We make joints for builders of small collaborative arms and sell them through robotics dealers. We need a hollow-shaft robot joint module: one powered axis with its brake, position sensing and drive electronics in one cylinder.

1. Volume: 1,200 a year, in lots of about 100.
2. Duty: carry 6 kg at 0.5 m in any attitude. 30 N m rated, 66 N m peak, 204°/s.
3. Supply: 48 V DC, 220 W at rated load.
4. Size: body 80 mm in diameter, to match our customers' arm shells; at most 100 mm long with its sockets. Mass at most 1.7 kg.
5. A 16 mm cable bundle passes along the axis and must not touch anything that turns at motor speed.
6. The link bolts to the output face with eight M3 screws on a 54 mm circle, 15° either side of each quarter point. The arm bolts to a face 10 mm behind it with six M4 screws on a 72 mm circle, at 0, ±45, ±135 and 180°. Side covers need eight M3 threads round the body, 41.5 mm behind the output face.
7. Backlash under one arc minute. Output angle known at switch-on, to 17 bits.
8. If power fails or the arm's 24 V stop line drops, the drive is cut without software and the joint holds 60 N m.
9. Indoors, 0 to 40 °C, dusty, no washdown. Grease must not reach the motor or leave at the output.
10. Power in and out by XT30 plugs, CAN and stop line in and out by four-way JST GH plugs, all at the rear.
11. A worn brake can be changed without opening the gear.
12. Factory cost at most €650.
13. We have CNC lathes and mills, grinding, broaching and an assembly room. Suppliers cover castings, mouldings, sheet metal, heat treatment, finishes, bearings, gears, motors and circuit boards.

**Design reasoning**

**What the arm asks of the axis**

- Payload: 6 × 9.81 × 0.5 = 29.4 N m, as torque or, with the axis upright, as tilt on the output bearing.
- Speed: 204°/s is 34 rpm.
- The bundle, the gear and the motor share an 80 mm circle.

**Decisions**

1. **Everything on one axis.** A 60 mm motor beside an 18 mm bore needs 78 mm before any wall, so an offset motor loses. From the front come gear, motor, brake, encoders and driver. The output tube ends at 88.5 mm and the power sockets at 88.0.

2. **Strain wave gear, ratio 101.** A two-stage planetary gear would need selected gears to stay under one arc minute. A hat-shaped flexspline leaves the centre open. Its brim is fixed and the circular spline is the output: 202 / (202 − 200) = 101. The rotor then turns at 3,430 rpm.
   - The reducer is a size 17 unit rated at 31 N m, bought whole with its crossed roller bearing. That one bearing takes tilt as well: 29.4 N m on its 58 mm roller circle is a couple of about 510 N.
   - Making the gear ourselves would need tooth cutting and matching for only 1,200 sets.

3. **Motor torque.** The gear is taken at 65% efficiency and the two fast seals at 0.08 N m, both estimates.

| | Output | Needed at rotor | Motor gives |
|---|---|---|---|
| Rated | 30 N m | 30/(101 × 0.65) + 0.08 = 0.54 N m | 0.6 N m |
| Peak | 66 N m | 1.09 N m | 1.3 N m |

   At ratio 51 the rated figure would be 0.98 N m, too much for this 60 × 12 frameless motor. Rated shaft power is 0.54 × 360 = 194 W. That leaves 26 W for losses, of which I allow the bridge 10 W. The held brake coil takes 3 W and the encoders 1 W, so the motor may lose 12 W.

4. **A slow tube inside the fast rotor.** Cables in a bare rotor would rub at 3,430 rpm. The output flange therefore carries a tube, 18 bore and 20 outside, through the 21 mm rotor bore. A 6704 bearing in the cover steadies its far end.

5. **Front bearing inside the gear.** The housing's nose, 40.4 mm across, reaches into the 41.7 mm hat and holds a 6805. With that bearing behind the brim, the joint could grow by 11.5 mm and use up the whole 100 mm.
   - A second 6805 sits behind the magnets. A wave washer has a nominal 1.7 mm of room; with the bearings' width tolerances it stands at about 1.9 mm and gives 105 N, 82 N at the least.
   - Wave generator thrust is about 2 × 66/0.043 × 0.07 × tan 20° = 78 N, so the margin is small: 4 N, less than this estimate is sure of. Before release the thrust must be measured at 66 N m or a stiffer washer chosen.

6. **Torque paths.**
   - Three 3 mm dowels on the 72 mm circle carry the brim's reaction: 66/(3 × 0.036) = 610 N each. Ten M2.5 screws at 0.7 N m clamp about 14 kN. At friction 0.15 that holds 74 N m, less than the brake can hold, so the screws only clamp.
   - The link's M3 screws pass through the flange into the steel spline. In class 12.9 they hold 8 × 3.8 kN × 0.15 × 27 mm = 123 N m. In 8.8 they would hold about 73, only a tenth over the peak, so the handbook asks for 12.9.

7. **Brake on the rotor.** On the output, the same disc would need 60/(2 × 0.35 × 0.021) = 4,100 N of spring force. On the rotor, eight springs give 59 N: 59 × 0.35 × 2 × 0.021 = 0.87 N m. The weakest springs (52 N) give 0.76 N m, or 77 N m at the output.
   - The coil lies in a mild steel plate that also seats the rear bearing, so one piece does both jobs.
   - Four posts set the 0.2 mm gap. The cartridge is built and tried on the bench.
   - Estimated pull is 160 N hot at a 0.25 mm gap, against at most 66 N of springs.

8. **Two code rings, one reading board.** The motor's ring (56 × 41) surrounds the output's (34.5 × 20.4) in one plane, 0.4 mm from the chips. Separate planes would need a second board and more length, and the cost aim rules out the board.

9. **Aluminium outside, steel where it works.** Flange, housing, carrier and cover are 6061. The housing is about 59 cm³, so steel would add some 0.3 kg and take the joint over its mass limit.
   - From 20 to 70 °C a 37 mm seat outgrows its bearing by 37 × 50 × 11.5×10⁻⁶ = 0.02 mm. A light press would let go, so bearing rings in aluminium are bonded.
   - The shaft is 42CrMo4, hardened under both seals, where the 28 mm land runs at 5 m/s.

10. **Driver at the rear.** One ring-shaped board lies on an aluminium carrier, with a thermal pad under the bridge. Motor leads end in a plug bonded in the housing rim, and the driver plugs onto it as it goes down. The coil and thermistor leads have plugs of their own, and a flat cable joins the two boards. The stop line cuts the bridge and the brake coil in hardware.

**Making**

- Flange, housing, cover, carrier, rotor hub and motor code hub (this last in hard anodised 7075): turned, then milled or broached. Output code hub: turned only. Related seats are bored in one chucking. Die casting would need tools and still leave those seats to machine.
- Shaft: turned, keyways milled, induction hardened, ground in one holding.
- Brake body: turned and milled S235, zinc plated.
- Armature and top plate: laser cut from 2 mm DC01, ground to 1.5 mm, phosphated.
- Posts: turned 303. Springs: coiled.
- Thermal pad: cut from silicone sheet. Boards: FR4, board line.
- Bought: reducer, motor set, bearings, seals, foam cut to shape, coil, friction disc, code rings, connectors, fasteners.

**Assembly**

1. Bond the front bearing and press the shaft seal into the housing. Fit the stator pin, stator and motor plug.
2. Build the shaft with hub, magnets and rear bearing, and push it in from behind.
3. Add the wave washer and the tried brake cartridge.
4. Press the dowels into the gear's fixed ring, fit the flexspline between O-rings, and screw the gear to the housing.
5. Fit the wave generator, circlip and front seal, then the flange with its tube.
6. Fit the motor code hub with the brake released, then the output code hub, carrier, reading board, pad and driver.
7. Plug in the leads, stick the two foam seals into the cover over their jig and close it.

For a brake change, the cover slides off the tube by hand. Boards, carrier and code hubs follow; the hubs are held by removable compound. Four screws then free the cartridge, and the gear stays closed.

**Check against the brief**

- Volume: bar work and bought units need no casting tools. Whether our machines and assembly room can make 1,200 a year isn't shown; the hours per lot of 100 have to be added up.
- Torque and payload: the motor covers both by calculation, but 6 kg leaves only 0.6 N m of the rated torque for the link's own weight; whether the 6 kg includes the link is a question for the buyer. Gear efficiency, gear life at 66 N m and the bearing under tilt are to be tested.
- Speed and 220 W: to be tested, once the motor's losses at 0.54 N m are worked out from its winding data.
- Diameter: met, 80 mm. Length: met, 88.5 mm of the 100 allowed.
- Mass: first estimated at 1.35 kg, and at 1.47 kg piece by piece, both below 1.7; to be weighed.
- Cable passage: met, 18 mm bore for the 16 mm bundle, shielded over the rotor's whole length.
- Mounting patterns: met. Eight M3 on 54 mm at ±15°, six M4 on 72 mm in a face 10 mm behind, eight M3 round the body at 41.5 mm.
- Backlash: to be tested; the gear is expected to stay under 40 arc seconds.
- Output angle: 18-bit rings specified, to be tested. The worst tolerance stack can move the 0.4 mm gap by 0.35. Whether the chips give 17 bits at 0.05 and at 0.75 mm must be checked with their maker; if not, the reading board needs a seat cut 0.35 mm deeper in the carrier, and shims to set the gap.
- Holding: 77 N m with the weakest springs and about 71 after 0.2 mm of wear, at friction 0.35; to be tested. Stop circuit: to be tested.
- Grease: seals stand at the output, in front of the gear and before the motor; to be tested.
- Dust: to be tested. Bare windows would leave gaps of 1 to 3 mm round the rear sockets, and driver, code rings and brake all lie behind. Two foam seals, 2 mm thick and glued inside the cover, close them. Their openings are cut 1 mm smaller than the sockets, so they press by 0.5 mm on each side. Screw play at carrier, driver and cover and the soldering, taken at 0.1 mm each, shift a socket by 0.4. Sticking by eye can miss by more than the 0.1 left, so a jig with dummy sockets, centred in the cover, places the seals.
- Running at 0 to 40 °C: to be tested.
- Rear connections: met, two XT30 and two four-way JST GH sockets.
- Brake change: met by layout.
- Cost: not costed; suppliers' prices and our own hours have to be summed against the €650. The whole bought reducer, bar work, single reading board and shared brake plate serve it.

Weak spots still open: the brake has no wear adjustment, so the number of stops that wears off 0.2 mm must be worked out; its top plate is located only by its screws and needs spigots on the posts; the motor plug and friction disc have small lead-ins, which need longer chamfers; and some screw heads lie close to a wall, where room for the driver bit must be checked.

design.py (build123d, millimetres) builds the pieces and their assembly, and ends with product, the parts list, where each made piece names the folder of its shop programs. Its other words: bodies: what moves as one, the first standing still; joins: how the copies of a body hold; joints: a tree, each at 0 in the pose drawn; after: joints that move first; stops: copies that meet at the end of a range; couples: gears, screws, belts and cables; springs: their two ends; cables: drawn only; order: each copy with the way it comes from, and how far; show: about six seconds of the product at work; stands: false if it is held, hung or bolted down; mounted: what a wall, door or bench holds; part_of: the larger machine; yearly: how many are made in a year; spec: the ratings, loads, sizes and flows of such a product; drives: what moves each axis; tools: tool points with their payload; unit: two parts of one bought reducer or screw; tolerances: datums, sizes and fits that matter, by piece. Part 1 of 2:

FILE: design.py
"""Hollow-shaft strain wave joint module, 80 mm, ratio 101, with brake, two encoders and driver."""
from math import cos, pi, radians, sin, sqrt, tan

from build123d import *


# Each round piece is built about z, which points to the rear. Angles count from the top mounting thread.
EDGE, LEAD = 0.3, 0.5  # broken edge, lead-in chamfer
PILOT_PLAY, BOND, PRESS = 0.02, 0.04, 0.02  # on the diameter: play of a pilot or an outer ring, play of a bonded hub, interference
PITCH = {2: 0.4, 2.5: 0.45, 3: 0.5, 4: 0.7}  # ISO coarse threads
SCREW, SCREW_HOLE, CAP_SINK = 2.5, 2.7, 5  # the module's usual screw, its hole, the counterbore of its cap head
QUARTERS = (0, 90, 180, 270)

# Outside
BODY_D, BORE_D = 80, 18
FLANGE_D, FLANGE_T, BORE_CHAMFER = 60, 5.5, 1
RING_AT, RING_L, BRIM_T, HOUSING_L, COVER_L = 10, 20.5, 2.5, 25.5, 26
HOUSING_AT = RING_AT + RING_L + BRIM_T
COVER_AT = HOUSING_AT + HOUSING_L
ROLL = 7  # of the fixed side against the flange

# Output flange and its tube
FLANGE_PCD, LINK_HOLE, LINK_THREAD, HOLE_CHAMFER = 54, 3.4, 3, 0.4
LINK_ANGLES = [q + a for q in QUARTERS for a in (-15, 15)]
NOTCH_ANGLES = [q + 45 for q in QUARTERS]
NOTCH_W, NOTCH_DEPTH, NOTCH_R, FLANGE_SINK = 6.5, 2.5, 1, 4.7
OUTPUT_PILOT, FLANGE_PILOT_L = 47, 1.2  # in the circular spline's bore
TUBE_D, TUBE_L = 20, 88.5
TUBE_OUTSIDE = TUBE_D - PILOT_PLAY  # slides in its bearing, so the cover comes off by hand
TUBE_COLLAR_D, TUBE_COLLAR_L, TUBE_RAMP_L = 20.6, 0.5, 1  # the output code hub stops on this collar, behind the rotor shaft's end
TUBE_GROOVE_D, TUBE_GROOVE_W = 19.8, 0.5  # clears the collar's corner for the hub

# Fixed ring, the outer race of the reducer's own bearing. Three dowels take the gear's reaction from the brim: 1.2 kN each at 130 N m, where one shears at 6.3.
SEAL_D, SEAL_DEPTH, SEAL_W = 66, 3, 4
PAN_PCD, PAN_SINK, PAN_ANGLES = 70, 5.8, (22.5, 67.5, 157.5, -157.5, -112.5, -67.5, -22.5)
CAP_PCD, CAP_ANGLES = 72, (90, 112.5, -90)
MOUNT_THREAD, MOUNT_DEPTH, MOUNT_ANGLES = 4, 7, (0, 45, 135, 180, -135, -45)  # on CAP_PCD
RING_RELIEF_D, RING_LAND_AT, BRIM_PILOT, BRIM_PILOT_L = 64.6, 11, 62, 1.2
DOWEL_D, DOWEL_L, DOWEL_GRIP, DOWEL_HOLE, DOWEL_ANGLES = 3, 12, 6, 3.2, (0, 135, -135)  # on CAP_PCD, tight in ring and brim; they also clock the housing
DOWEL_AT = RING_AT + RING_L - DOWEL_GRIP
DOWEL_DEPTH = DOWEL_AT + DOWEL_L - HOUSING_AT + 1

# Its crossed rollers; the spacers between them are left out
ROLLER_D, ROLLER_L, ROLLERS, ROLLER_PCD, ROLLER_AT = 4, 3.8, 42, 58, 25
RACE_GAP, RELIEF_W, RELIEF_DEPTH = 1, 0.9, 3  # between the lands; the groove in each vee, from the roller circle
VEE = ROLLER_D / sqrt(2)  # from the roller circle to the apex of a vee
RACE_BORE, RACE_END = 44.4, 28.5

# Strain wave reducer, size 17, bought whole with its bearing and its matched wave generator; ordered to this module's hole pattern and with O-ring grooves
FLEX_TEETH, SPLINE_TEETH = 200, 202
RATIO = SPLINE_TEETH // (SPLINE_TEETH - FLEX_TEETH)
SPLINE_L, SPLINE_THREAD_L, TEETH_AT, TEETH_W, TOOTH_H = 11.5, 9.5, 13, 7, 0.35
CAM_D, CAM_LIFT, CAM_AT, CAM_W, CAM_HUB_D, CAM_HUB_L = 30.3, 0.21, 13.5, 6.2, 29, 8
WAVE_D, WAVE_RING, WAVE_BALL, WAVE_BALLS = 41.7, 1, 3.8, 23  # flexible bearing; its round size is the hat's bore
FLEX_WALL, FLEX_TIP_D, BRIM_BORE = 0.3, 43.3, 60
ORING_BORE, ORING_CORD, ORING_GROOVE = 63, 1, (1.35, 0.75)

# Motor housing
RADIAL_THREAD, RADIAL_AT, RADIAL_DEPTH = 3, 8.5, 5
RADIAL_ANGLES = [45 * k - 9 for k in range(8)]
NOSE_D, NOSE_BORE, LIP_T, HOUSING_PILOT_L, FRONT_WALL, WALL_CORNER = 40.4, 34, 1, 1.5, 0.5, 1.5
WINDING_BORE, STATOR_STEP, SPIGOT_D, SPIGOT_L = 58.4, 6, 76, 2.5
RING_THREAD_L, REAR_THREAD_L, REAR_PCD = 6, 7.2, 68
LEG_ANGLES = [q + 45 for q in QUARTERS]
EAR_ANGLES = [q + 60 for q in QUARTERS]  # the brake body's screws and the driver's
COVER_ANGLES = [q + 30 for q in QUARTERS]
PHASE_ANGLE, LEAD_ANGLE = 180, 90  # ways of the phase leads, and of the brake and thermistor leads
WAY_R, WAY_SPAN, WAY_DEPTH, WAY_TURNS = 33, (74, 106), 9.5, (0, 180, 270)  # three bays; the first takes the thermistor's leads
PHASE_SEAT_DEPTH, PHASE_SEAT_PLAY, PHASE_SLOT_W = 3.5, 0.2, 9  # the phase plug's seat in the rim, and the slot under it for its leads
PIN_D, PIN_L, PIN_PROUD, PIN_ANGLE = 2, 4, 0.8, RADIAL_ANGLES[5]  # in the floor of a lower radial thread; it clocks the stator by a groove behind a tooth
HOUSING_BACK = HOUSING_L + SPIGOT_L

# Frameless motor 60 x 12, ordered without a Hall board
# Of its 0.6 N m the two fast seals take about 0.08; the rest gives 34 N m at the output, at 65% in the gear.
STATOR_D, STACK_L, WINDING_H, STATOR_BORE, STATOR_RIM, STATOR_GROOVE = 60, 12, 4.5, 43, 1.8, (1, 2.1)
AIR_GAP, MAGNET_BORE, MAGNET_L, SLOTS, POLES = 0.6, 33, 14, 18, 20
STATOR_AT = HOUSING_AT + STATOR_STEP
MAGNET_AT = STATOR_AT - (MAGNET_L - STACK_L) / 2

# Rotor shaft, its hub, bearings and seals
# The shaft steps down to both ends, so that each bearing is pressed only over its own width and not over a seal's land.
SHAFT_D, SHAFT_BORE, SHAFT_FRONT, SHAFT_END = 25, 21, 7.2, 67.9
SLIP_D, TIP_D, FRONT_LAND_D, SHOULDER_D, LAND_D, COLLAR_D, COLLAR_L, CONE = SHAFT_D - PILOT_PLAY, 22.5, 24.9, 27, 28, 31, 1.5, 25  # a cone of this angle leads each lip onto its land
BEARING_D, BEARING_W, JOURNAL_D = 37, 7, SHAFT_D + PRESS / 2  # 6805, on a k5 journal
TAIL_D, TAIL_W = 27, 4  # 6704
BEARING_SEAT, TAIL_SEAT = BEARING_D + PILOT_PLAY, TAIL_D + PILOT_PLAY  # in aluminium the rings are bonded: a press would let go at 70 C
SHAFT_SEAL_D, FRONT_SEAL_AT, FRONT_SEAL_W = 38, 7, 5
CLIP_GROOVE_D, CLIP_GROOVE_W, CLIP_T, CLIP_W, CLIP_LUG, CLIP_LUG_W, CLIP_GAP, CLIP_HOLE = 23.9, 1.3, 1.2, 3, 4.4, 4, 4.2, 2  # DIN 471, 25 x 1.2
HUB_L, HUB_COLLAR_D, REAR_BEARING_AT = 16, 36, 53.5
KEY_W, KEY_L, KEY_SINK, KEYWAY_DEPTH = 2, 6, 1.2, 1
FRONT_BEARING_AT = CAM_AT + CAM_HUB_L
SHOULDER_AT = FRONT_BEARING_AT + BEARING_W
NOSE_L = HOUSING_AT - FRONT_BEARING_AT + LIP_T
HUB_AT = MAGNET_AT + MAGNET_L - HUB_L
WASHER_AT = REAR_BEARING_AT + BEARING_W
WASHER_D, WASHER_BORE, WASHER_T, WASHER_H = 36.6, 32.6, 0.7, 1.7  # the wave washer as fitted; its maker's sizes may differ
KEYS = ((SLIP_D, CAM_AT + CAM_HUB_L / 2), (LAND_D, HUB_AT + HUB_L / 2), (SLIP_D, (WASHER_AT + SHAFT_END) / 2))  # the shaft's diameter at each key, and the key's middle

# Eight springs press with 59 N, 52 to 66 in a lot: at the lining's friction of 0.35 the disc's two faces hold 0.9 N m, 0.77 at the least, which is 77 N m at the output.
# At 24 V the hot coil pulls 160 N across the widest new gap, 0.25, and 90 N across 0.45: the disc may wear by 0.2.
# Brake, built and tried on the bench as one cartridge
BRAKE_AT = HOUSING_AT + HOUSING_BACK
BRAKE_D, BRAKE_PILOT_L, POLE_H, BRAKE_BOSS_D, BRAKE_LIP_D = 62, 3.5, 3.5, 41.5, 33
EAR_D, EAR_T, EAR_GAP, BAY_W = 75, 2, (72.5, 120.5), 8  # a bay is an arc of this width between two angles
EAR_BAY_R = BRAKE_D / 2 + 0.2 + BAY_W / 2
COIL_BORE, COIL_D, COIL_DEPTH, LEAD_SLOT_W, LEAD_SLOT_DEPTH = 41, 51, 5, 3, 2.5
POST_PCD, POST_D, POST_PLAY, POST_SPIGOT, POST_SPIGOT_L, POST_SEAT, POST_SEAT_DEPTH = 56, 5, 0.3, 3.7, 0.8, 3.8, 1
SPRING_ANGLES = [q + a for q in QUARTERS for a in (-15, 15)]
SPRING_D, SPRING_WIRE, SPRING_COILS, SPRING_FREE, SPRING_POCKET = 3, 0.4, 5, 7.7, 3.3
BRAKE_GAP, PLATE_T, PLATE_D, PLATE_BORE, PLATE_LUG_W, DISC_D = 0.2, 1.5, 61, 33, 5.5, 50
BRAKE_HUB_D, BRAKE_HUB_FLATS, BRAKE_HUB_NOSE, BRAKE_HUB_CONE, FLATS_L, DISC_PLAY = 31.5, 28.8, 28.4, 1.5, 7.5, 0.1  # the motor code hub's front, which leads into the disc and drives it
POLE_AT = BRAKE_AT + POLE_H
POST_L = BRAKE_GAP + 2 * PLATE_T
SPRING_L = COIL_DEPTH + BRAKE_GAP

# Encoders
# A reader has two Hall rows. The outer one reads the master track, whose pole pairs (count, length of a pair) set its radius: iC-MU on the motor, iC-MU150 on the output.
HALL_ROWS, MOTOR_PAIRS, OUTPUT_PAIRS = 3.6, (64, 2.56), (32, 3)
MOTOR_READER_R, OUTPUT_READER_R = (count * length / 2 / pi - HALL_ROWS / 2 for count, length in (MOTOR_PAIRS, OUTPUT_PAIRS))
CODE_AT, CODE_T, MOTOR_CODE, OUTPUT_CODE = 72.4, 1, (41, 56), (20.4, 34.5)  # rings: bore, outside
CODE_PILOT_L, CODE_WEB_T, HUB_GAP = 0.8, 1.2, 0.5
MOTOR_HUB_AT, MOTOR_HUB_WEB, MOTOR_HUB_RECESS = WASHER_AT + HUB_GAP, 49, 38.6
OUTPUT_HUB_D, OUTPUT_HUB_SLEEVE, OUTPUT_HUB_T = 36.6, 22.2, 1
OUTPUT_HUB_AT = SHAFT_END + HUB_GAP + TUBE_COLLAR_L

# Carrier and boards
CARRIER_AT = BRAKE_AT + EAR_T
CARRIER_D, CARRIER_L, CARRIER_BORE, DECK_T, LEG_L = 75, 14.8, 27, 2, 7.7
PAD_T, PAD_GAP = 0.5, 0.4  # the driver squeezes its thermal pad by 20%
LEG_GAP, BOSS_GAP, LEG_SINK_DEPTH = (59.5, 120.5), (71, 139), 3.1
READER_AT, READER_T, READER_W, READER_EDGE, READER_SCREW, READER_HOLE = 74.7, 1, 27.4, 10.5, 2, 2.2  # its chips, 0.9 high, stand 0.4 from the rings
READER_SCREWS = [(32.2, s * 11) for s in (1, -1)]
DRIVER_AT, DRIVER_T, BOARD_D, BOARD_NOTCH_AT, COVER_NOTCH_W = CARRIER_AT + CARRIER_L, 1.6, 74, 34.5, 3.6
DRIVER_TOP = DRIVER_AT + DRIVER_T
FLAT_CABLE_X, FLAT_CABLE_MOUTH, FLAT_CABLE_WAY, FLAT_CABLE_DEPTH, NOTCH_WAY, LEAD_WAY = 29, 4.4, 11, 2.5, 6, 13
READER_SOCKET_X = BOARD_NOTCH_AT - FLAT_CABLE_MOUTH  # outside the motor's ring
PAD_SPAN, PAD_RADII = 55, (14.5, 30)  # to each side of the phase leads
ELECTROLYTIC_D, ELECTROLYTIC_PLACES = 6.6, [(s * 9.7, -30.5) for s in (-1, 1)]  # two cans hang under the driver, beside the power sockets
CUTTER_R = 2.2  # inside corners of the carrier's windows and of the phase plug's seat

# Sockets (length, width, height)
POWER_SOCKET, POWER_PITCH, POWER_PLACES = (10.2, 5.2, 8.6), 5, [(s * 4, -28) for s in (-1, 1)]  # XT30
BUS_SOCKET, BUS_PLACES = (8.25, 4.2, 4.2), [(20.5, s * 5.1) for s in (-1, 1)]  # JST GH, 4 ways
PHASE_SOCKET, PHASE_PITCH, PHASE_R, PHASE_MATE_GAP = (11.8, 5.2, 7), 3.5, 34, 0.3  # MR30; its plug stands in the housing, and the driver comes down on it
PHASE_PLUG_AT = BRAKE_AT - PHASE_SEAT_DEPTH
PHASE_PLUG_L = DRIVER_AT - PHASE_SOCKET[2] - PHASE_MATE_GAP - PHASE_PLUG_AT
BRAKE_SOCKET, BRAKE_PITCH, BRAKE_X = (6.8, 2, 6.1), 1.5, 3.1  # Molex Pico-Lock, 2 ways
NTC_SOCKET, NTC_PITCH, NTC_X = (4, 2.9, 4.2), 1, -4.4  # JST SH, 2 ways
LEAD_MOUTH, LEAD_PLUG_L = 31.4, 1.6  # these two lie on their sides, their mouths outward
SOCKET_WALL, CONTACT_D, CONTACT_HOLE, CONTACT_L = 0.5, 1.6, 1.8, 2.8
POWER_WINDOW, BUS_WINDOW, LATCH_ROOM, WINDOW_R = (15, 12.4), (8.4, 20.6), 2, 1.7

# Rear cover
COVER_BACK_T, COVER_BOSS_D, COVER_SINK, TUBE_GAP = 1.5, 32, 5.6, 0.6
COVER_FLOOR = COVER_L - COVER_BACK_T
FOAM_T, FOAM_LAND = 2, 1.5  # the window seals' thickness, and their glued rim round a window
COVER_LUG_BORE, COVER_LUG_AT, COVER_BAY_R, COVER_BAY_SPAN = 62, COVER_FLOOR - 2, 33.8, (42, 108)  # four lugs tie the screws' seats to the wall, 1.6 above the driver


def polar(r, angle):
    return r * cos(radians(angle)), r * sin(radians(angle))


def around(pcd, angles, z, front=False):
    """Places on a hole circle, facing the rear or the front."""
    return [Pos(*polar(pcd / 2, a), z) * Rot(180 * front, 0, 0) for a in angles]


def radial(r, angles, z):
    """Places on a cylinder, facing outward."""
    return [Rot(0, 0, a) * Pos(r, 0, z) * Rot(0, 90, 0) for a in angles]


def corners(profile):
    """A turned profile's corners (diameter, z) or (diameter, z, chamfer) as points (radius, z)."""
    points = [Vector(c[0] / 2, c[1]) for c in profile]
    out = []
    for k, (corner, point) in enumerate(zip(profile, points)):
        sides = (points[k - 1], points[(k + 1) % len(points)])
        out += [point + (side - point).normalized() * corner[2] for side in sides] if len(corner) > 2 else [point]
    return [(p.X, p.Y) for p in out]


def half_section(profile):
    with BuildSketch(Plane.XZ) as section:
        with BuildLine():
            Polyline(*corners(profile), close=True)
        make_face()
    return section.sketch


def annulus(bore, outside, z=0):
    with BuildSketch(Plane.XY.offset(z)) as ring:
        Circle(outside / 2)
        Circle(bore / 2, mode=Mode.SUBTRACT)
    return ring.sketch


def tapped(d, depth, sink=0.2):
    """A blind thread as a cutter, its mouth on z = 0: the core hole runs three pitches further."""
    core, drilled = d - PITCH[d], depth + 3 * PITCH[d]
    with BuildPart() as hole:
        revolve(half_section([(0, sink), (d + 4 * sink, sink), (d, -sink), (d, -depth), (core, -depth), (core, -drilled), (0, -drilled - core / 2 / tan(radians(59)))]), Axis.Z)
    return hole.part


def bays(r, span, z, turns=QUARTERS):
    """Arcs of the bay's width, a quarter turn apart."""
    with BuildSketch(Plane.XY.offset(z)) as sketch:
        for q in turns:
            with BuildLine(mode=Mode.PRIVATE) as path:
                CenterArc((0, 0), r, q + span[0], span[1] - span[0])
            SlotArc(path.edge(), BAY_W)
    return sketch.sketch


def oval(d):
    """The cam's oval about a circle d."""
    with BuildSketch() as sketch:
        Ellipse(d / 2 + CAM_LIFT, d / 2 - CAM_LIFT)
    return sketch.sketch


def toothed(root, tip, count, z):
    with BuildSketch(Plane.XY.offset(z)) as sketch:
        Polygon(*[polar(d / 2, (k + part) * 360 / count) for k in range(count) for d, part in ((root, 0), (tip, 0.25), (tip, 0.5), (root, 0.75))], align=None)
    return sketch.sketch


def keyway(bore):
    with BuildSketch() as sketch:
        Rectangle(bore / 2 + KEYWAY_DEPTH, KEY_W, align=(Align.MIN, Align.CENTER))
    return sketch.sketch


def vee(side, z):
    """A raceway from front to rear, in the outer ring (side 1) or the inner (-1)."""
    land = RACE_GAP / 2
    half = [(land, VEE - land), (VEE - RELIEF_W / 2, RELIEF_W / 2), (RELIEF_DEPTH, RELIEF_W / 2)]
    return [(ROLLER_PCD + 2 * side * r, z + way * w) for way, points in ((-1, half), (1, half[::-1])) for r, w in points]


# Turned profiles: each runs from the front of the bore over the outside to the rear, and back through the bore.

def flange_profile(relieved=True):
    pilot, back, collar = OUTPUT_PILOT - PILOT_PLAY, FLANGE_T + FLANGE_PILOT_L, OUTPUT_HUB_AT - TUBE_COLLAR_L
    tube = [(TUBE_D, back), (TUBE_D, collar - TUBE_RAMP_L), (TUBE_COLLAR_D, collar)] if relieved else [(TUBE_COLLAR_D, back)]
    return [(BORE_D, 0, BORE_CHAMFER), (FLANGE_D, 0, HOLE_CHAMFER), (FLANGE_D, FLANGE_T, 0.2), (pilot, FLANGE_T), (pilot, back, EDGE),
            *tube, (TUBE_COLLAR_D, OUTPUT_HUB_AT), (TUBE_OUTSIDE, OUTPUT_HUB_AT), (TUBE_OUTSIDE, TUBE_L, 0.4), (BORE_D, TUBE_L, EDGE)]


def housing_profile():
    pilot, spigot, seat = BRIM_BORE - PILOT_PLAY, SPIGOT_D - 2 * PILOT_PLAY, FRONT_BEARING_AT - HOUSING_AT
    stator, recess, seal = STATOR_D + BOND, HOUSING_BACK - BRAKE_PILOT_L - LEAD, FRONT_WALL - SEAL_W
    return [(NOSE_BORE, -NOSE_L), (NOSE_D, -NOSE_L, LEAD), (NOSE_D, -HOUSING_PILOT_L), (pilot, -HOUSING_PILOT_L, EDGE), (pilot, 0), (BODY_D, 0, 0.4),
            (BODY_D, HOUSING_L, EDGE), (spigot, HOUSING_L), (spigot, HOUSING_BACK, EDGE), (BRAKE_D, HOUSING_BACK, LEAD), (BRAKE_D, recess), (stator, recess, LEAD),
            (stator, STATOR_STEP), (WINDING_BORE, STATOR_STEP), (WINDING_BORE, FRONT_WALL, WALL_CORNER), (SHAFT_SEAL_D, FRONT_WALL, LEAD), (SHAFT_SEAL_D, seal),
            (BEARING_SEAT, seal, 0.2), (BEARING_SEAT, seat), (NOSE_BORE, seat)]


def shaft_rounds():
    """The ground diameters and where each begins and ends, from the front bearing's shoulder."""
    stations = (SHAFT_FRONT, CAM_AT, FRONT_BEARING_AT, SHOULDER_AT, HUB_AT - COLLAR_L, HUB_AT, REAR_BEARING_AT, WASHER_AT, SHAFT_END)
    steps = zip((FRONT_LAND_D, SLIP_D, JOURNAL_D, LAND_D, None, LAND_D, JOURNAL_D, SLIP_D), stations, stations[1:])
    return [(d, front - SHOULDER_AT, rear - SHOULDER_AT) for d, front, rear in steps if d]


def shaft_profile(stock=0):
    """With stock, the small steps down from the journals are left to the grinder."""
    nose, pilot, front, land, seat, rear, end = ([(max(d, JOURNAL_D) + 2 * stock if stock else d, z) for z in span] for d, *span in shaft_rounds())
    cone = lambda tip, start: [(tip, start[1]), (start[0], start[1] + (start[0] - tip) / 2 / tan(radians(CONE)))]
    return [(SHAFT_BORE, nose[0][1], EDGE), *cone(TIP_D, nose[0]), nose[1], *pilot, *front, *cone(SHOULDER_D, land[0]), land[1], (COLLAR_D, land[1][1], EDGE), (COLLAR_D, seat[0][1], EDGE),
            seat[0], (*seat[1], LEAD + stock), *rear, end[0], (*end[1], EDGE + stock), (SHAFT_BORE, end[1][1], EDGE)]


def rotor_hub_profile():
    bore, seat, shoulder = LAND_D + BOND, MAGNET_BORE - BOND, MAGNET_AT - HUB_AT
    return [(bore, 0, EDGE), (HUB_COLLAR_D, 0, EDGE), (HUB_COLLAR_D, shoulder), (seat, shoulder), (seat, HUB_L, LEAD), (bore, HUB_L, EDGE)]


def brake_body_profile():
    pilot, front, floor = BRAKE_D - PILOT_PLAY, REAR_BEARING_AT - BRAKE_AT, WASHER_AT + WASHER_H - BRAKE_AT
    return [(BEARING_SEAT, front, LEAD), (BRAKE_BOSS_D, front, EDGE), (BRAKE_BOSS_D, -BRAKE_PILOT_L), (pilot, -BRAKE_PILOT_L, LEAD), (pilot, 0), (EAR_D, 0, EDGE),
            (EAR_D, EAR_T, EDGE), (pilot, EAR_T), (pilot, POLE_H, EDGE), (BRAKE_LIP_D, POLE_H, EDGE), (BRAKE_LIP_D, floor), (BEARING_SEAT, floor)]


def post_profile():
    return [(SCREW_HOLE, -POST_SPIGOT_L), (POST_SPIGOT, -POST_SPIGOT_L, 0.2), (POST_SPIGOT, 0), (POST_D, 0), (POST_D, POST_L, EDGE), (SCREW_HOLE, POST_L)]


def motor_hub_profile():
    """Its lip stops on the shaft's end."""
    bore, lip, pilot, end, seat = SLIP_D + BOND, OUTPUT_HUB_SLEEVE + 2 * HUB_GAP, MOTOR_CODE[0] - BOND, SHAFT_END - MOTOR_HUB_AT, CODE_AT - MOTOR_HUB_AT
    floor = seat - OUTPUT_HUB_T - HUB_GAP
    web, rim, top = floor - CODE_WEB_T, seat - CODE_WEB_T, seat + CODE_PILOT_L
    return [(bore, 0, EDGE), (BRAKE_HUB_NOSE, 0), (BRAKE_HUB_D, BRAKE_HUB_CONE), (BRAKE_HUB_D, web), (MOTOR_HUB_WEB, web, EDGE), (MOTOR_HUB_WEB, rim), (MOTOR_CODE[1], rim, EDGE),
            (MOTOR_CODE[1], seat), (pilot, seat), (pilot, top, EDGE), (MOTOR_HUB_RECESS, top), (MOTOR_HUB_RECESS, floor), (lip, floor), (lip, end), (bore, end)]


def output_hub_profile():
    """Its rim centres the ring; the tube's own chamfer leads it on, so its front stays square for the collar."""
    bore, pilot, seat = TUBE_OUTSIDE + BOND, OUTPUT_CODE[1] + BOND, CODE_AT - OUTPUT_HUB_AT
    disc, top = seat - OUTPUT_HUB_T, seat + CODE_PILOT_L
    return [(bore, 0), (OUTPUT_HUB_SLEEVE, 0, 0.2), (OUTPUT_HUB_SLEEVE, disc), (OUTPUT_HUB_D, disc, 0.2), (OUTPUT_HUB_D, top), (pilot, top, EDGE), (pilot, seat), (bore, seat)]


def carrier_profile():
    deck = CARRIER_L - PAD_GAP
    return [(BRAKE_D, 0, EDGE), (CARRIER_D, 0, EDGE), (CARRIER_D, CARRIER_L), (BRAKE_D, CARRIER_L), (BRAKE_D, deck), (CARRIER_BORE, deck, EDGE),
            (CARRIER_BORE, deck - DECK_T, EDGE), (BRAKE_D, deck - DECK_T)]


def cover_profile():
    end, seat = TUBE_L - COVER_AT, COVER_FLOOR + TAIL_W
    return [(SPIGOT_D, 0, EDGE), (BODY_D, 0, 0.2), (BODY_D, COVER_L, LEAD), (COVER_BOSS_D, COVER_L), (COVER_BOSS_D, end, LEAD), (TUBE_D + TUBE_GAP, end, EDGE),
            (TUBE_D + TUBE_GAP, seat + LEAD), (TAIL_D - 2, seat + LEAD), (TAIL_D - 2, seat), (TAIL_SEAT, seat), (TAIL_SEAT, COVER_FLOOR, EDGE), (COVER_LUG_BORE, COVER_FLOOR),
            (COVER_LUG_BORE, COVER_LUG_AT), (SPIGOT_D, COVER_LUG_AT)]


# Made pieces

def flange_face():
    """The flange's face: a disc with four notches, rounded where they open into the rim."""
    with BuildSketch() as face:
        Circle(FLANGE_D / 2)
        with PolarLocations(FLANGE_PCD / 2, len(NOTCH_ANGLES), NOTCH_ANGLES[0]):
            SlotCenterPoint((NOTCH_W / 2, 0), (0, 0), NOTCH_W, mode=Mode.SUBTRACT)
        fillet([v for v in face.vertices() if Vector(v).length > FLANGE_D / 2 - 0.01 and abs(v.Y) > 1], NOTCH_R)
    return face.sketch


def make_output_flange():
    with BuildPart() as head:
        extrude(flange_face(), NOTCH_DEPTH)
        chamfer(head.edges().group_by(Axis.Z)[0], HOLE_CHAMFER)
        extrude(annulus(BORE_D, FLANGE_D, NOTCH_DEPTH), TUBE_L)
    with BuildPart() as flange:
        revolve(half_section(flange_profile()), Axis.Z)
        add(head.part, mode=Mode.INTERSECT)
        extrude(annulus(TUBE_GROOVE_D, FLANGE_D, OUTPUT_HUB_AT), TUBE_GROOVE_W, mode=Mode.SUBTRACT)
        with Locations(around(FLANGE_PCD, LINK_ANGLES, 0, front=True)):
            CounterSinkHole(LINK_HOLE / 2, LINK_HOLE / 2 + HOLE_CHAMFER, FLANGE_T, 90)
        with Locations(around(FLANGE_PCD, NOTCH_ANGLES, NOTCH_DEPTH, front=True)):
            CounterSinkHole(SCREW_HOLE / 2, FLANGE_SINK / 2, FLANGE_T, 90)
    return flange.part


def phase_pockets():
    """Centre, size and depth of the phase plug's seat and of its leads' slot; both open into the bore."""
    outer, inner = PHASE_R + (PHASE_SOCKET[1] + PHASE_SEAT_PLAY) / 2, STATOR_D / 2 - 2 * CUTTER_R
    centre = polar((outer + inner) / 2, PHASE_ANGLE)
    return {"the phase plug's seat": (centre, (outer - inner, PHASE_SOCKET[0] + PHASE_SEAT_PLAY), PHASE_SEAT_DEPTH), "the phase leads' slot": (centre, (outer - inner, PHASE_SLOT_W), WAY_DEPTH)}


def make_motor_housing():
    with BuildPart() as housing:
        revolve(half_section(housing_profile()), Axis.Z)
        with Locations(around(PAN_PCD, PAN_ANGLES, 0, front=True) + around(CAP_PCD, CAP_ANGLES, 0, front=True)):
            add(tapped(SCREW, RING_THREAD_L), mode=Mode.SUBTRACT)
        with Locations(around(REAR_PCD, LEG_ANGLES + EAR_ANGLES + COVER_ANGLES, HOUSING_BACK)):
            add(tapped(SCREW, REAR_THREAD_L), mode=Mode.SUBTRACT)
        with Locations(radial(BODY_D / 2, RADIAL_ANGLES, RADIAL_AT)):
            add(tapped(RADIAL_THREAD, RADIAL_DEPTH, HOLE_CHAMFER), mode=Mode.SUBTRACT)
        with Locations(around(CAP_PCD, DOWEL_ANGLES, 0, front=True)):
            CounterSinkHole(DOWEL_HOLE / 2, DOWEL_HOLE / 2 + EDGE, DOWEL_DEPTH, 90)
        with Locations(radial(BODY_D / 2, [PIN_ANGLE], RADIAL_AT)):
            Hole(PIN_D / 2, (BODY_D - STATOR_D) / 2 + 1)
        extrude(bays(WAY_R, WAY_SPAN, HOUSING_BACK, WAY_TURNS), -WAY_DEPTH, mode=Mode.SUBTRACT)
        for centre, size, depth in phase_pockets().values():
            with BuildSketch(Plane.XY.offset(HOUSING_BACK)):
                with Locations(centre):
                    RectangleRounded(*size, CUTTER_R)
            extrude(amount=-depth, mode=Mode.SUBTRACT)
    return housing.part


def make_rotor_shaft():
    with BuildPart() as shaft:
        revolve(half_section(shaft_profile()), Axis.Z)
        extrude(annulus(CLIP_GROOVE_D, COLLAR_D, CAM_AT - SHOULDER_AT), -CLIP_GROOVE_W, mode=Mode.SUBTRACT)
        for d, z in KEYS:
            with BuildSketch(Plane.YZ.offset(d / 2 - KEY_SINK)):
                with Locations((0, z - SHOULDER_AT)):
                    SlotOverall(KEY_L, KEY_W, rotation=90)  # DIN 6885 A 2 x 2
            extrude(amount=KEY_W, mode=Mode.SUBTRACT)
    return shaft.part


def make_rotor_hub():
    with BuildPart() as hub:
        revolve(half_section(rotor_hub_profile()), Axis.Z)
        extrude(keyway(LAND_D), HUB_L, mode=Mode.SUBTRACT)
    return hub.part


def make_brake_body():
    with BuildPart() as body:
        revolve(half_section(brake_body_profile()), Axis.Z)
        extrude(annulus(COIL_BORE, COIL_D, POLE_H), -COIL_DEPTH, mode=Mode.SUBTRACT)
        extrude(bays(EAR_BAY_R, EAR_GAP, 0), EAR_T, mode=Mode.SUBTRACT)
        with BuildSketch(Plane.XY.offset(POLE_H)):  # the coil's leads leave here
            SlotCenterPoint(polar(POST_PCD / 2, LEAD_ANGLE), polar((COIL_BORE + COIL_D) / 4, LEAD_ANGLE), LEAD_SLOT_W)
        extrude(amount=-LEAD_SLOT_DEPTH, mode=Mode.SUBTRACT)
        with Locations(around(POST_PCD, SPRING_ANGLES, POLE_H)):
            Hole(SPRING_POCKET / 2, COIL_DEPTH)
        with Locations(around(POST_PCD, LEG_ANGLES, POLE_H)):
            CounterBoreHole(SCREW / 2, POST_SEAT / 2, POST_SEAT_DEPTH, POLE_H + BRAKE_PILOT_L)
        with Locations(around(REAR_PCD, LEG_ANGLES + EAR_ANGLES, EAR_T)):
            Hole(SCREW_HOLE / 2, EAR_T)
    return body.part


def make_armature():
    with BuildPart() as armature:
        with BuildSketch():
            add(annulus(PLATE_BORE, PLATE_D))
            with PolarLocations(POST_PCD / 2, len(LEG_ANGLES), LEG_ANGLES[0]):  # forks round the posts
                SlotCenterPoint((POST_D, 0), (0, 0), POST_D + POST_PLAY, mode=Mode.SUBTRACT)
        extrude(amount=PLATE_T)
    return armature.part


def make_top_plate():
    with BuildPart() as plate:
        with BuildSketch() as outline:
            Circle(DISC_D / 2 + LEAD)
            with PolarLocations(POST_PCD / 2, len(LEG_ANGLES), LEG_ANGLES[0]):  # lugs over the posts
                SlotCenterPoint((-POST_D, 0), (0, 0), PLATE_LUG_W)
            fillet([v for v in outline.vertices() if abs(Vector(v).length - DISC_D / 2 - LEAD) < 0.01 and abs(v.Y) > 1], 1.5)
            Circle(PLATE_BORE / 2, mode=Mode.SUBTRACT)
        extrude(amount=PLATE_T)
        with Locations(around(POST_PCD, LEG_ANGLES, PLATE_T)):
            Hole(SCREW_HOLE / 2, PLATE_T)
    return plate.part


def hub_flats(play=0):
    """The section that drives the friction disc, with the keyway under a corner."""
    with BuildSketch() as sketch:
        Circle((BRAKE_HUB_D + 3 * play) / 2)
        Rectangle(BRAKE_HUB_FLATS + play, BRAKE_HUB_FLATS + play, rotation=45, mode=Mode.INTERSECT)
    return sketch.sketch


def make_brake_post():
    with BuildPart() as post:
        revolve(half_section(post_profile()), Axis.Z)
    return post.part


def make_brake_spring():
    with BuildPart() as spring:
        extrude(annulus(SPRING_D - 2 * SPRING_WIRE, SPRING_D), SPRING_L)
    return spring.part


def make_motor_code_hub():
    with BuildPart() as hub:
        revolve(half_section(motor_hub_profile()), Axis.Z)
        with BuildSketch():
            Circle(BRAKE_HUB_D)
            Rectangle(BRAKE_HUB_FLATS, BRAKE_HUB_FLATS, rotation=45, mode=Mode.SUBTRACT)
        extrude(amount=FLATS_L, mode=Mode.SUBTRACT)
        extrude(keyway(SHAFT_D), CODE_AT - MOTOR_HUB_AT, mode=Mode.SUBTRACT)
    return hub.part


def make_output_code_hub():
    with BuildPart() as hub:
        revolve(half_section(output_hub_profile()), Axis.Z)
    return hub.part


def carrier_windows():
    """Centre, size and depth from the rear of each cut-out for a board, a socket or leads."""
    ledge, rim, through = DRIVER_AT - READER_AT, CARRIER_D / 2, CARRIER_L - LEG_L
    return {"reading board": ((rim / 2 + 4, 0), (rim + 2, READER_W + 1), ledge),
            "flat cable": ((rim - 3, 0), (14, FLAT_CABLE_WAY), ledge + FLAT_CABLE_DEPTH),
            "phase socket": (polar(PHASE_R + 2.5, PHASE_ANGLE), (PHASE_SOCKET[1] + 7, PHASE_SOCKET[0] + 2.2), through),
            "brake leads": (polar(BOARD_NOTCH_AT + NOTCH_WAY / 2, LEAD_ANGLE), (LEAD_WAY, NOTCH_WAY), through),
            "power contacts and capacitors": ((0, ELECTROLYTIC_PLACES[1][1] - 1), (2 * ELECTROLYTIC_PLACES[1][0] + ELECTROLYTIC_D + 1.2, 17), through)}


def make_board_carrier():
    with BuildPart() as carrier:
        revolve(half_section(carrier_profile()), Axis.Z)
        extrude(bays(REAR_PCD / 2, LEG_GAP, 0), LEG_L, mode=Mode.SUBTRACT)  # leaves four legs
        extrude(bays(REAR_PCD / 2, BOSS_GAP, CARRIER_L), -PAD_GAP, mode=Mode.SUBTRACT)  # leaves four seats for the driver
        for centre, size, depth in carrier_windows().values():
            with BuildSketch(Plane.XY.offset(CARRIER_L)):
                with Locations(centre):
                    RectangleRounded(*size, CUTTER_R)
            extrude(amount=-depth, mode=Mode.SUBTRACT)
        with Locations(around(REAR_PCD, LEG_ANGLES, CARRIER_L)):
            CounterBoreHole(SCREW_HOLE / 2, CAP_SINK / 2, LEG_SINK_DEPTH, CARRIER_L)
        with Locations(around(REAR_PCD, EAR_ANGLES, CARRIER_L)):
            Hole(SCREW / 2, CARRIER_L - LEG_L)
        with Locations(around(REAR_PCD, COVER_ANGLES, CARRIER_L)):
            Hole(LINK_HOLE / 2, CARRIER_L - LEG_L)
        with Locations([(x, y, CARRIER_L) for x, y in READER_SCREWS]):
            Hole(READER_SCREW / 2, CARRIER_L - LEG_L)
    return carrier.part


def make_thermal_pad():
    with BuildPart() as pad:
        with BuildSketch():
            add(annulus(*(2 * r for r in PAD_RADII)))
            Polygon((0, 0), *[polar(BODY_D, PHASE_ANGLE + k * PAD_SPAN) for k in (-1, 0, 1)], align=None, mode=Mode.INTERSECT)
        extrude(amount=PAD_T)
    return pad.part


def driver_outline():
    with BuildSketch() as outline:
        Circle(BOARD_D / 2)
        with Locations([Rot(0, 0, a) * Pos(REAR_PCD / 2, 0) for a in COVER_ANGLES]):
            SlotCenterPoint((COVER_NOTCH_W, 0), (0, 0), COVER_NOTCH_W, mode=Mode.SUBTRACT)
        for angle, width in ((0, NOTCH_WAY), (LEAD_ANGLE, LEAD_WAY)):
            with Locations(Rot(0, 0, angle) * Pos(BOARD_NOTCH_AT + NOTCH_WAY / 2, 0)):
                RectangleRounded(NOTCH_WAY, width, 1, mode=Mode.SUBTRACT)
        Circle(CARRIER_BORE / 2, mode=Mode.SUBTRACT)
    return outline.sketch


def make_driver_board():
    contacts = [(x, y + s * POWER_PITCH / 2) for x, y in POWER_PLACES for s in (-1, 1)] + [(-PHASE_R, k * PHASE_PITCH) for k in (-1, 0, 1)]
    with BuildPart() as board:
        extrude(driver_outline(), DRIVER_T)
        with Locations(around(REAR_PCD, EAR_ANGLES, DRIVER_T)):
            Hole(SCREW_HOLE / 2, DRIVER_T)
        with Locations([(x, y, DRIVER_T) for x, y in contacts]):
            Hole(CONTACT_HOLE / 2, DRIVER_T)
    return board.part


def reader_outline():
    with BuildSketch() as outline:
        Circle(BOARD_D / 2)
        with Locations((READER_EDGE, 0)):
            Rectangle(BOARD_D, READER_W, align=(Align.MIN, Align.CENTER), mode=Mode.INTERSECT)
        with Locations((BOARD_NOTCH_AT + NOTCH_WAY / 2, 0)):
            RectangleRounded(NOTCH_WAY, NOTCH_WAY, 1, mode=Mode.SUBTRACT)
    return outline.sketch


def make_reading_board():
    with BuildPart() as board:
        extrude(reader_outline(), READER_T)
        with Locations([(x, y, READER_T) for x, y in READER_SCREWS]):
            Hole(READER_HOLE / 2, READER_T)
    return board.part


def cover_windows():
    return {"power sockets": ((0, POWER_PLACES[0][1]), POWER_WINDOW), "bus sockets": ((BUS_PLACES[0][0] + LATCH_ROOM / 2, 0), BUS_WINDOW)}


def make_rear_cover():
    with BuildPart() as cover:
        revolve(half_section(cover_profile()), Axis.Z)
        extrude(bays(COVER_BAY_R, COVER_BAY_SPAN, COVER_LUG_AT), COVER_FLOOR - COVER_LUG_AT, mode=Mode.SUBTRACT)
        with BuildSketch(Plane.XY.offset(COVER_FLOOR)):
            for centre, size in cover_windows().values():
                with Locations(centre):
                    RectangleRounded(*size, WINDOW_R)
        extrude(amount=COVER_BACK_T, mode=Mode.SUBTRACT)
        with Locations(around(REAR_PCD, COVER_ANGLES, COVER_L)):
            CounterSinkHole(SCREW_HOLE / 2, COVER_SINK / 2, COVER_L - COVER_LUG_AT, 90)
    return cover.part


# Bought pieces

def make_fixed_ring():
    land, seat, recess = ROLLER_PCD + RACE_GAP, SEAL_DEPTH + SEAL_W, RING_L - BRIM_PILOT_L - EDGE
    with BuildPart() as ring:
        revolve(half_section([(SEAL_D, 0, EDGE), (BODY_D, 0, LEAD), (BODY_D, RING_L, EDGE), (BRIM_PILOT, RING_L, EDGE), (BRIM_PILOT, recess), (land, recess), *vee(1, ROLLER_AT - RING_AT)[::-1],
                              (land, RING_LAND_AT, EDGE), (RING_RELIEF_D, RING_LAND_AT), (RING_RELIEF_D, seat), (SEAL_D, seat)]), Axis.Z)
        for pcd, angles, sink in ((PAN_PCD, PAN_ANGLES, PAN_SINK), (CAP_PCD, CAP_ANGLES, CAP_SINK)):
            with Locations(around(pcd, angles, 0, front=True)):
                CounterBoreHole(SCREW_HOLE / 2, sink / 2, SEAL_DEPTH, RING_L)
        with Locations(around(CAP_PCD, MOUNT_ANGLES, 0, front=True)):
            add(tapped(MOUNT_THREAD, MOUNT_DEPTH), mode=Mode.SUBTRACT)
        with Locations(around(CAP_PCD, DOWEL_ANGLES, RING_L)):
            CounterSinkHole(DOWEL_D / 2, DOWEL_D / 2 + EDGE, DOWEL_GRIP + 1, 90)
    return ring.part


def make_circular_spline():
    """One ring with the bearing's inner race. Its front bore centres the flange and seats the front seal."""
    teeth, seat, end = (z - FLANGE_T for z in (TEETH_AT, FRONT_SEAL_AT + FRONT_SEAL_W, RACE_END))
    tip, land = FLEX_TIP_D + 0.1, ROLLER_PCD - RACE_GAP
    with BuildPart() as spline:
        revolve(half_section([(OUTPUT_PILOT, 0, EDGE), (FLANGE_D, 0, EDGE), (FLANGE_D, SPLINE_L, EDGE), (land, SPLINE_L), *vee(-1, ROLLER_AT - FLANGE_T), (land, end, EDGE), (RACE_BORE, end, LEAD),
                              (RACE_BORE, teeth + TEETH_W), (tip - 1, teeth + TEETH_W), (tip - 1, teeth), (RACE_BORE, teeth), (RACE_BORE, seat), (OUTPUT_PILOT, seat)]), Axis.Z)
        with Locations(around(FLANGE_PCD, LINK_ANGLES, 0, front=True)):
            Hole(LINK_THREAD / 2, SPLINE_THREAD_L)
        with Locations(around(FLANGE_PCD, NOTCH_ANGLES, 0, front=True)):
            Hole(SCREW / 2, SPLINE_THREAD_L)
        extrude(toothed(tip + 2 * TOOTH_H, tip, SPLINE_TEETH, teeth), TEETH_W, mode=Mode.SUBTRACT)
    return spline.part


def make_flexspline():
    """The brim's front face is z = 0. The hat stands round, its teeth just out of the mesh that the cam presses them into"""
    mouth, wall, pilot = TEETH_AT - RING_AT - RING_L, WAVE_D + 2 * FLEX_WALL, BRIM_PILOT - PILOT_PLAY
    width, depth = ORING_GROOVE
    with BuildPart() as hat:
        revolve(half_section([(WAVE_D, mouth), (wall, mouth), (wall, -FLEX_WALL - LEAD), (wall + 2 * LEAD, -FLEX_WALL), (BRIM_BORE - 1, -FLEX_WALL), (BRIM_BORE, -BRIM_PILOT_L),
                              (pilot, -BRIM_PILOT_L, EDGE), (pilot, 0), (BODY_D - 0.2, 0, 0.2), (BODY_D - 0.2, BRIM_T, 0.2), (BRIM_BORE, BRIM_T, EDGE), (BRIM_BORE, 0), (WAVE_D, 0, 0.6)]), Axis.Z)
        for z in (0, BRIM_T - depth):
            extrude(annulus(ORING_BORE - 0.1, ORING_BORE - 0.1 + 2 * width, z), depth, mode=Mode.SUBTRACT)
        with Locations(around(PAN_PCD, PAN_ANGLES, BRIM_T) + around(CAP_PCD, CAP_ANGLES, BRIM_T)):
            Hole(SCREW_HOLE / 2, BRIM_T)
        with Locations(around(CAP_PCD, DOWEL_ANGLES, 0, front=True)):
            CounterSinkHole(DOWEL_D / 2, DOWEL_D / 2 + EDGE, BRIM_T, 90)
        with BuildSketch(Plane.XY.offset(mouth)):
            add(toothed(FLEX_TIP_D - 2 * TOOTH_H, FLEX_TIP_D, FLEX_TEETH, 0))
            Circle(WAVE_D / 2, mode=Mode.SUBTRACT)
        extrude(amount=TEETH_W)
    return hat.part


def make_wave_generator():
    """The maker's ground cam with its flexible ball bearing. The outer ring fills the hat's bore and bends with it; both stand round here"""
    middle = (CAM_D + WAVE_D) / 2
    with BuildPart() as generator:
        extrude(oval(CAM_D + 2 * WAVE_RING), CAM_W)  # the cam and the inner ring on it
        extrude(annulus(SHAFT_D, CAM_HUB_D), CAM_HUB_L)
        with Locations((0, 0, CAM_HUB_L)):
            CounterSinkHole(SHAFT_D / 2, SHAFT_D / 2 + EDGE, CAM_HUB_L, 90)
        extrude(keyway(SHAFT_D), CAM_HUB_L, mode=Mode.SUBTRACT)
        extrude(annulus(WAVE_D - 2 * WAVE_RING, WAVE_D), CAM_W)
        turns = [(k + 0.3) * 360 / WAVE_BALLS for k in range(WAVE_BALLS)]
        with Locations([(*polar((middle + CAM_LIFT * cos(radians(2 * a))) / 2, a), CAM_W / 2) for a in turns]):
            Sphere(WAVE_BALL / 2 + 0.2)  # sunk in the raceways
        extrude(annulus(middle - 1.4, middle + 1.4, CAM_W / 2 + 1.2), 1.2)  # cage
    return generator.part


def make_roller():
    with BuildPart() as roller:
        Cylinder(ROLLER_D / 2, ROLLER_L)
        chamfer(roller.edges().filter_by(GeomType.CIRCLE), 0.2)
    return roller.part


def make_stator_stack():
    with BuildPart() as stack:
        extrude(annulus(STATOR_BORE, STATOR_D), STACK_L)
        with Locations((0, 0, STACK_L / 2)):
            with PolarLocations(STATOR_BORE / 2, SLOTS, 180 / SLOTS):
                Box(2.4, 1.2, STACK_L, mode=Mode.SUBTRACT)  # slot mouths
            with Locations((STATOR_D / 2, 0)):  # the pin's groove, behind the middle of a tooth, where the yoke's flux parts
                Box(2 * STATOR_GROOVE[0], STATOR_GROOVE[1], STACK_L, mode=Mode.SUBTRACT)
    return stack.part


def make_end_winding():
    outside, bore = STATOR_D - 2 * STATOR_RIM, STATOR_BORE + 2.6
    with BuildPart() as winding:
        revolve(half_section([(bore, 0), (outside, 0), (outside, WINDING_H, 1.3), (bore, WINDING_H, 1.3)]), Axis.Z)
        with Locations((0, 0, WINDING_H)):
            with PolarLocations((outside + bore) / 4, SLOTS, 180 / SLOTS):
                Box(8, 0.9, WINDING_H * 1.5, mode=Mode.SUBTRACT)  # between the coils
    return winding.part


def make_magnet_rotor():
    outside = STATOR_BORE - 2 * AIR_GAP
    with BuildPart() as rotor:
        extrude(annulus(MAGNET_BORE, outside), MAGNET_L)
        with Locations((0, 0, MAGNET_L / 2)):
            with PolarLocations(outside / 2, POLES):
                Box(4.8, 0.5, MAGNET_L, mode=Mode.SUBTRACT)  # between the magnets
    return rotor.part


def make_friction_disc():
    with BuildPart() as disc:
        with BuildSketch():
            Circle(DISC_D / 2)
            add(hub_flats(DISC_PLAY), mode=Mode.SUBTRACT)
        extrude(amount=PLATE_T)
    return disc.part


def make_thermistor():
    with BuildPart() as bead:
        Box(2.4, 2.4, 1, align=(Align.CENTER, Align.CENTER, Align.MIN))
    return bead.part


def make_ring(bore, outside, width):
    """The brake coil or a code ring."""
    with BuildPart() as ring:
        extrude(annulus(bore, outside), width)
    return ring.part


def make_inner_ring(bore, outside, width):
    """A ball bearing's inner ring with its raceway."""
    h = outside - bore
    with BuildPart() as ring:
        revolve(half_section([(bore, 0, 0.2), (bore + 0.31 * h, 0), (bore + 0.31 * h, width), (bore, width, 0.2)]), Axis.Z)
        with Locations((0, 0, width / 2)):
            Torus((bore + outside) / 4, 0.15 * h + 0.02, mode=Mode.SUBTRACT)
    return ring.part


def make_outer_ring(bore, outside, width, balls=15):
    """A ball bearing's outer ring with its balls and both seals."""
    h, seal = outside - bore, width / 10
    land, lip = outside - 0.31 * h, bore + 0.31 * h + 0.2
    with BuildPart() as ring:
        revolve(half_section([(land, 0), (outside, 0, 0.2), (outside, width, 0.2), (land, width), (land, width - seal), (lip, width - seal), (lip, width - 2 * seal), (land, width - 2 * seal),
                              (land, 2 * seal), (lip, 2 * seal), (lip, seal), (land, seal)]), Axis.Z)
        with Locations([(*polar((bore + outside) / 4, (k + 0.5) * 360 / balls), width / 2) for k in range(balls)]):
            Sphere(0.15 * h)
    return ring.part


def make_lip_seal(shaft, outside, width=SEAL_W):
    """The air side's face is z = 0; the lip leans toward the grease."""
    # Drawn as fitted: it is sold larger than its seat and smaller than its shaft
    h = min(outside - shaft, 2 * width)
    with BuildPart() as seal:
        revolve(half_section([(shaft + 0.2 * h, 0), (outside, 0), (outside, width, EDGE), (outside - 0.3 * h, width), (outside - 0.3 * h, 1.1), (shaft + 0.45 * h, 1.1),
                              (shaft + 0.4 * h, width - 0.5), (shaft + 0.2 * h, width - 0.5), (shaft, width - 1.2), (shaft, width - 1.5)]), Axis.Z)
    return seal.part


def make_window_seal(window, socket, places):
    """Foam that closes a window of the cover round its sockets."""
    # Drawn as fitted: its openings are cut 1 smaller than the sockets
    centre, size = cover_windows()[window]
    with BuildPart() as seal:
        with BuildSketch():
            with Locations(centre):
                RectangleRounded(size[0] + 2 * FOAM_LAND, size[1] + 2 * FOAM_LAND, WINDOW_R)
            with Locations(places):
                Rectangle(socket[1], socket[0], mode=Mode.SUBTRACT)
        extrude(amount=FOAM_T)
    return seal.part


def make_o_ring(bore):
    with BuildPart() as ring:
        Torus((bore + ORING_CORD) / 2, ORING_CORD / 2)
    return ring.part

def make_wave_washer():
    wave = (WASHER_H - WASHER_T) / 2
    rims = [Edge.make_spline([(*polar(d / 2, a), wave + wave * cos(radians(3 * a))) for a in range(0, 360, 10)], periodic=True) for d in (WASHER_BORE, WASHER_D)]
    with BuildPart() as washer:
        extrude(Face.make_surface_from_curves(*rims), amount=WASHER_T, dir=(0, 0, 1))
    return washer.part


def make_key():
    with BuildPart() as key:
        with BuildSketch():
            SlotOverall(KEY_L, KEY_W)
        extrude(amount=KEY_W)
    return key.part


def make_dowel(d, length):
    with BuildPart() as pin:
        revolve(half_section([(0, 0), (d, 0, d / 10), (d, length, d / 10), (0, length)]), Axis.Z)
    return pin.part


def make_circlip():
    inner, across = CLIP_GROOVE_D / 2, (CLIP_GAP + CLIP_LUG_W) / 2
    down = sqrt((inner + CLIP_LUG - CLIP_HOLE) ** 2 - across ** 2)
    with BuildPart() as clip:
        with BuildSketch():
            with Locations((0, 0.2 * CLIP_W)):
                Circle(inner + 0.8 * CLIP_W)  # off centre: the ring thins toward its lugs
            with Locations((-across, -0.6 * inner), (across, -0.6 * inner)):
                Rectangle(CLIP_LUG_W, inner + CLIP_LUG, align=(Align.CENTER, Align.MAX))
            Circle(inner + CLIP_LUG, mode=Mode.INTERSECT)
            Circle(inner, mode=Mode.SUBTRACT)
            Rectangle(CLIP_GAP, inner + 2 * CLIP_LUG, align=(Align.CENTER, Align.MAX), mode=Mode.SUBTRACT)
            with Locations((-across, -down), (across, -down)):
                Circle(CLIP_HOLE / 2, mode=Mode.SUBTRACT)  # for the pliers
        extrude(amount=CLIP_T)
    return clip.part


def make_screw(kind, d, length):
    """The face that bears on the work is z = 0 (a countersunk head's top), and the shank points to -z."""
    sunk = {"flat": FLANGE_SINK, "sunk": COVER_SINK}.get(kind, d)
    head = {"cap": [(d, 0), (1.8 * d, 0), (1.8 * d, d, 0.2), (0, d)],
            "pan": [(d, 0), (2 * d, 0), (2 * d, 0.38 * d), (1.7 * d, 0.66 * d), (1.15 * d, 0.82 * d), (0, 0.82 * d)],
            "button": [(d, 0), (1.88 * d, 0), (1.88 * d, 0.12 * d), (1.5 * d, 0.38 * d), (0.8 * d, 0.56 * d), (0, 0.56 * d)]}.get(kind, [(d, (d - sunk) / 2), (sunk, 0), (0, 0)])
    top = head[-1][1]
    with BuildPart() as screw:
        revolve(half_section([(0, -length), (d, -length, 0.12 * d), *head]), Axis.Z)
        if kind in ("pan", "flat"):  # cross recess
            with BuildSketch(Plane.XZ) as blade:
                Polygon((-0.58 * d, top), (-0.16 * d, top - 0.56 * d), (0.16 * d, top - 0.56 * d), (0.58 * d, top), align=None)
            for turn in (0, 90):
                extrude(blade.sketch.rotate(Axis.Z, turn), 0.13 * d, both=True, mode=Mode.SUBTRACT)
        else:
            key, depth = (0.8, 0.55) if kind == "cap" else (0.6, 0.4)
            with BuildSketch(Plane.XY.offset(top)):
                RegularPolygon(key * d / 2, 6, major_radius=False)
            extrude(amount=-depth * d, mode=Mode.SUBTRACT)
    return screw.part


def mouth(size, z=0):
    """The opening of a socket, with the two corners cut that key its plug."""
    with BuildSketch(Plane.XY.offset(z)) as sketch:
        Rectangle(size[0] - 2 * SOCKET_WALL, size[1] - 2 * SOCKET_WALL)
        chamfer(sketch.vertices().group_by(Axis.X)[0], size[1] / 6)
    return sketch.sketch


def make_socket(size, contacts=(), blades=0):
    """Stands on z = 0 and opens toward +z. contacts: where its pins pass through the board."""
    with BuildPart() as socket:
        Box(*size, align=(Align.CENTER, Align.CENTER, Align.MIN))
        extrude(mouth(size, size[2]), -0.6 * size[2], mode=Mode.SUBTRACT)
        if contacts:
            with BuildSketch(Plane.XY.offset(-CONTACT_L)):
                with Locations([(x, 0) for x in contacts]):
                    Circle(CONTACT_D / 2)
            extrude(amount=CONTACT_L + max(blades, 1))
    return socket.part


def make_plug(size, length, corner=0.2, gap=0):
    """Its shoulder lies on the socket's mouth at z = 0, or a gap short of it; the leads leave at +z."""
    with BuildPart() as plug:
        with BuildSketch():
            RectangleRounded(size[0], size[1], corner)
        extrude(amount=length)
        extrude(mouth((size[0], size[1] + PRESS)), -0.55 * size[2] - gap)
    return plug.part


# The module lies on its side, the flange toward -y.
CENTRE = (0, 0, BODY_D / 2)
FIXED = Location(Plane(CENTRE, x_dir=(sin(radians(ROLL)), 0, cos(radians(ROLL))), z_dir=(0, 1, 0)))
OUTPUT = Location(Plane(CENTRE, x_dir=(0, 0, 1), z_dir=(0, 1, 0)))
FLIP = Rot(180, 0, 0)
ROLLER_STEP = 360 / ROLLERS
PHASE_PLACE = FIXED * Pos(-PHASE_R, 0, DRIVER_AT) * Rot(0, 0, 90) * FLIP
BRAKE_PLACE, NTC_PLACE = (FIXED * Pos(x, LEAD_MOUTH - size[2], DRIVER_TOP + size[1] / 2) * Rot(-90, 0, 0) for x, size in ((BRAKE_X, BRAKE_SOCKET), (NTC_X, NTC_SOCKET)))
STATOR_PLACE = FIXED * Pos(0, 0, STATOR_AT) * Rot(0, 0, PIN_ANGLE)
WINDING_R = STATOR_D / 2 - STATOR_RIM
LEADS_AT = STATOR_AT + STACK_L + 1.5  # where the leads leave the rear end winding
THERMISTOR_Y, THERMISTOR_AT = WINDING_R - 3, STATOR_AT + STACK_L + WINDING_H


def fixed(z):
    return FIXED * Pos(0, 0, z)


def output(z):
    return OUTPUT * Pos(0, 0, z)


if __name__ == "__main__":
    roller, o_ring, key, post, spring, winding = make_roller(), make_o_ring(ORING_BORE), make_key(), make_brake_post(), make_brake_spring(), make_end_winding()
    inner_ring, outer_ring = make_inner_ring(SHAFT_D, BEARING_D, BEARING_W), make_outer_ring(SHAFT_D, BEARING_D, BEARING_W)
    flange_screw, pan_screw, cap_screw = make_screw("flat", SCREW, 8), make_screw("pan", SCREW, 25), make_screw("cap", SCREW, 25)
    brake_screw, carrier_screw, button_screw = make_screw("button", SCREW, 10), make_screw("cap", SCREW, 20), make_screw("button", SCREW, 8)
    cover_screw, reader_screw, dowel = make_screw("sunk", SCREW, 30), make_screw("pan", READER_SCREW, 4), make_dowel(DOWEL_D, DOWEL_L)
    power_socket = make_socket(POWER_SOCKET, (-POWER_PITCH / 2, POWER_PITCH / 2), POWER_SOCKET[2] - 1)
    bus_socket = make_socket(BUS_SOCKET)
    assembly = Compound(children=[
        fixed(HOUSING_AT) * make_motor_housing(),  # Motor housing-1
        fixed(RING_AT) * make_fixed_ring(),  # Fixed ring-1
        *[FIXED * Rot(0, 0, k * ROLLER_STEP) * Pos(ROLLER_PCD / 2, 0, ROLLER_AT) * Rot(0, 45 * (-1) ** k, 0) * roller for k in range(ROLLERS)],  # Bearing roller
        fixed(RING_AT + SEAL_DEPTH) * make_lip_seal(FLANGE_D, SEAL_D),  # Output seal-1
        output(FLANGE_T) * make_circular_spline(),  # Circular spline-1
        fixed(RING_AT + RING_L) * make_flexspline(),  # Flexspline-1
        *[FIXED * place * dowel for place in around(CAP_PCD, DOWEL_ANGLES, DOWEL_AT)],  # Brim dowel
        *[fixed(z) * o_ring for z in (RING_AT + RING_L + ORING_GROOVE[1] / 2, HOUSING_AT - ORING_GROOVE[1] / 2)],  # Brim O-ring
        *[FIXED * place * pan_screw for place in around(PAN_PCD, PAN_ANGLES, RING_AT + SEAL_DEPTH, front=True)],  # Black ring screw with thread lock
        *[FIXED * place * cap_screw for place in around(CAP_PCD, CAP_ANGLES, RING_AT + SEAL_DEPTH, front=True)],  # Bright ring screw with thread lock
        output(0) * make_output_flange(),  # Output flange-1
        *[OUTPUT * place * flange_screw for place in around(FLANGE_PCD, NOTCH_ANGLES, NOTCH_DEPTH, front=True)],  # Flange screw with thread lock
        fixed(SHOULDER_AT) * make_rotor_shaft(),  # Rotor shaft-1
        fixed(CAM_AT) * make_wave_generator(),  # Wave generator-1
        fixed(CAM_AT - CLIP_T) * make_circlip(),  # Wave generator circlip-1
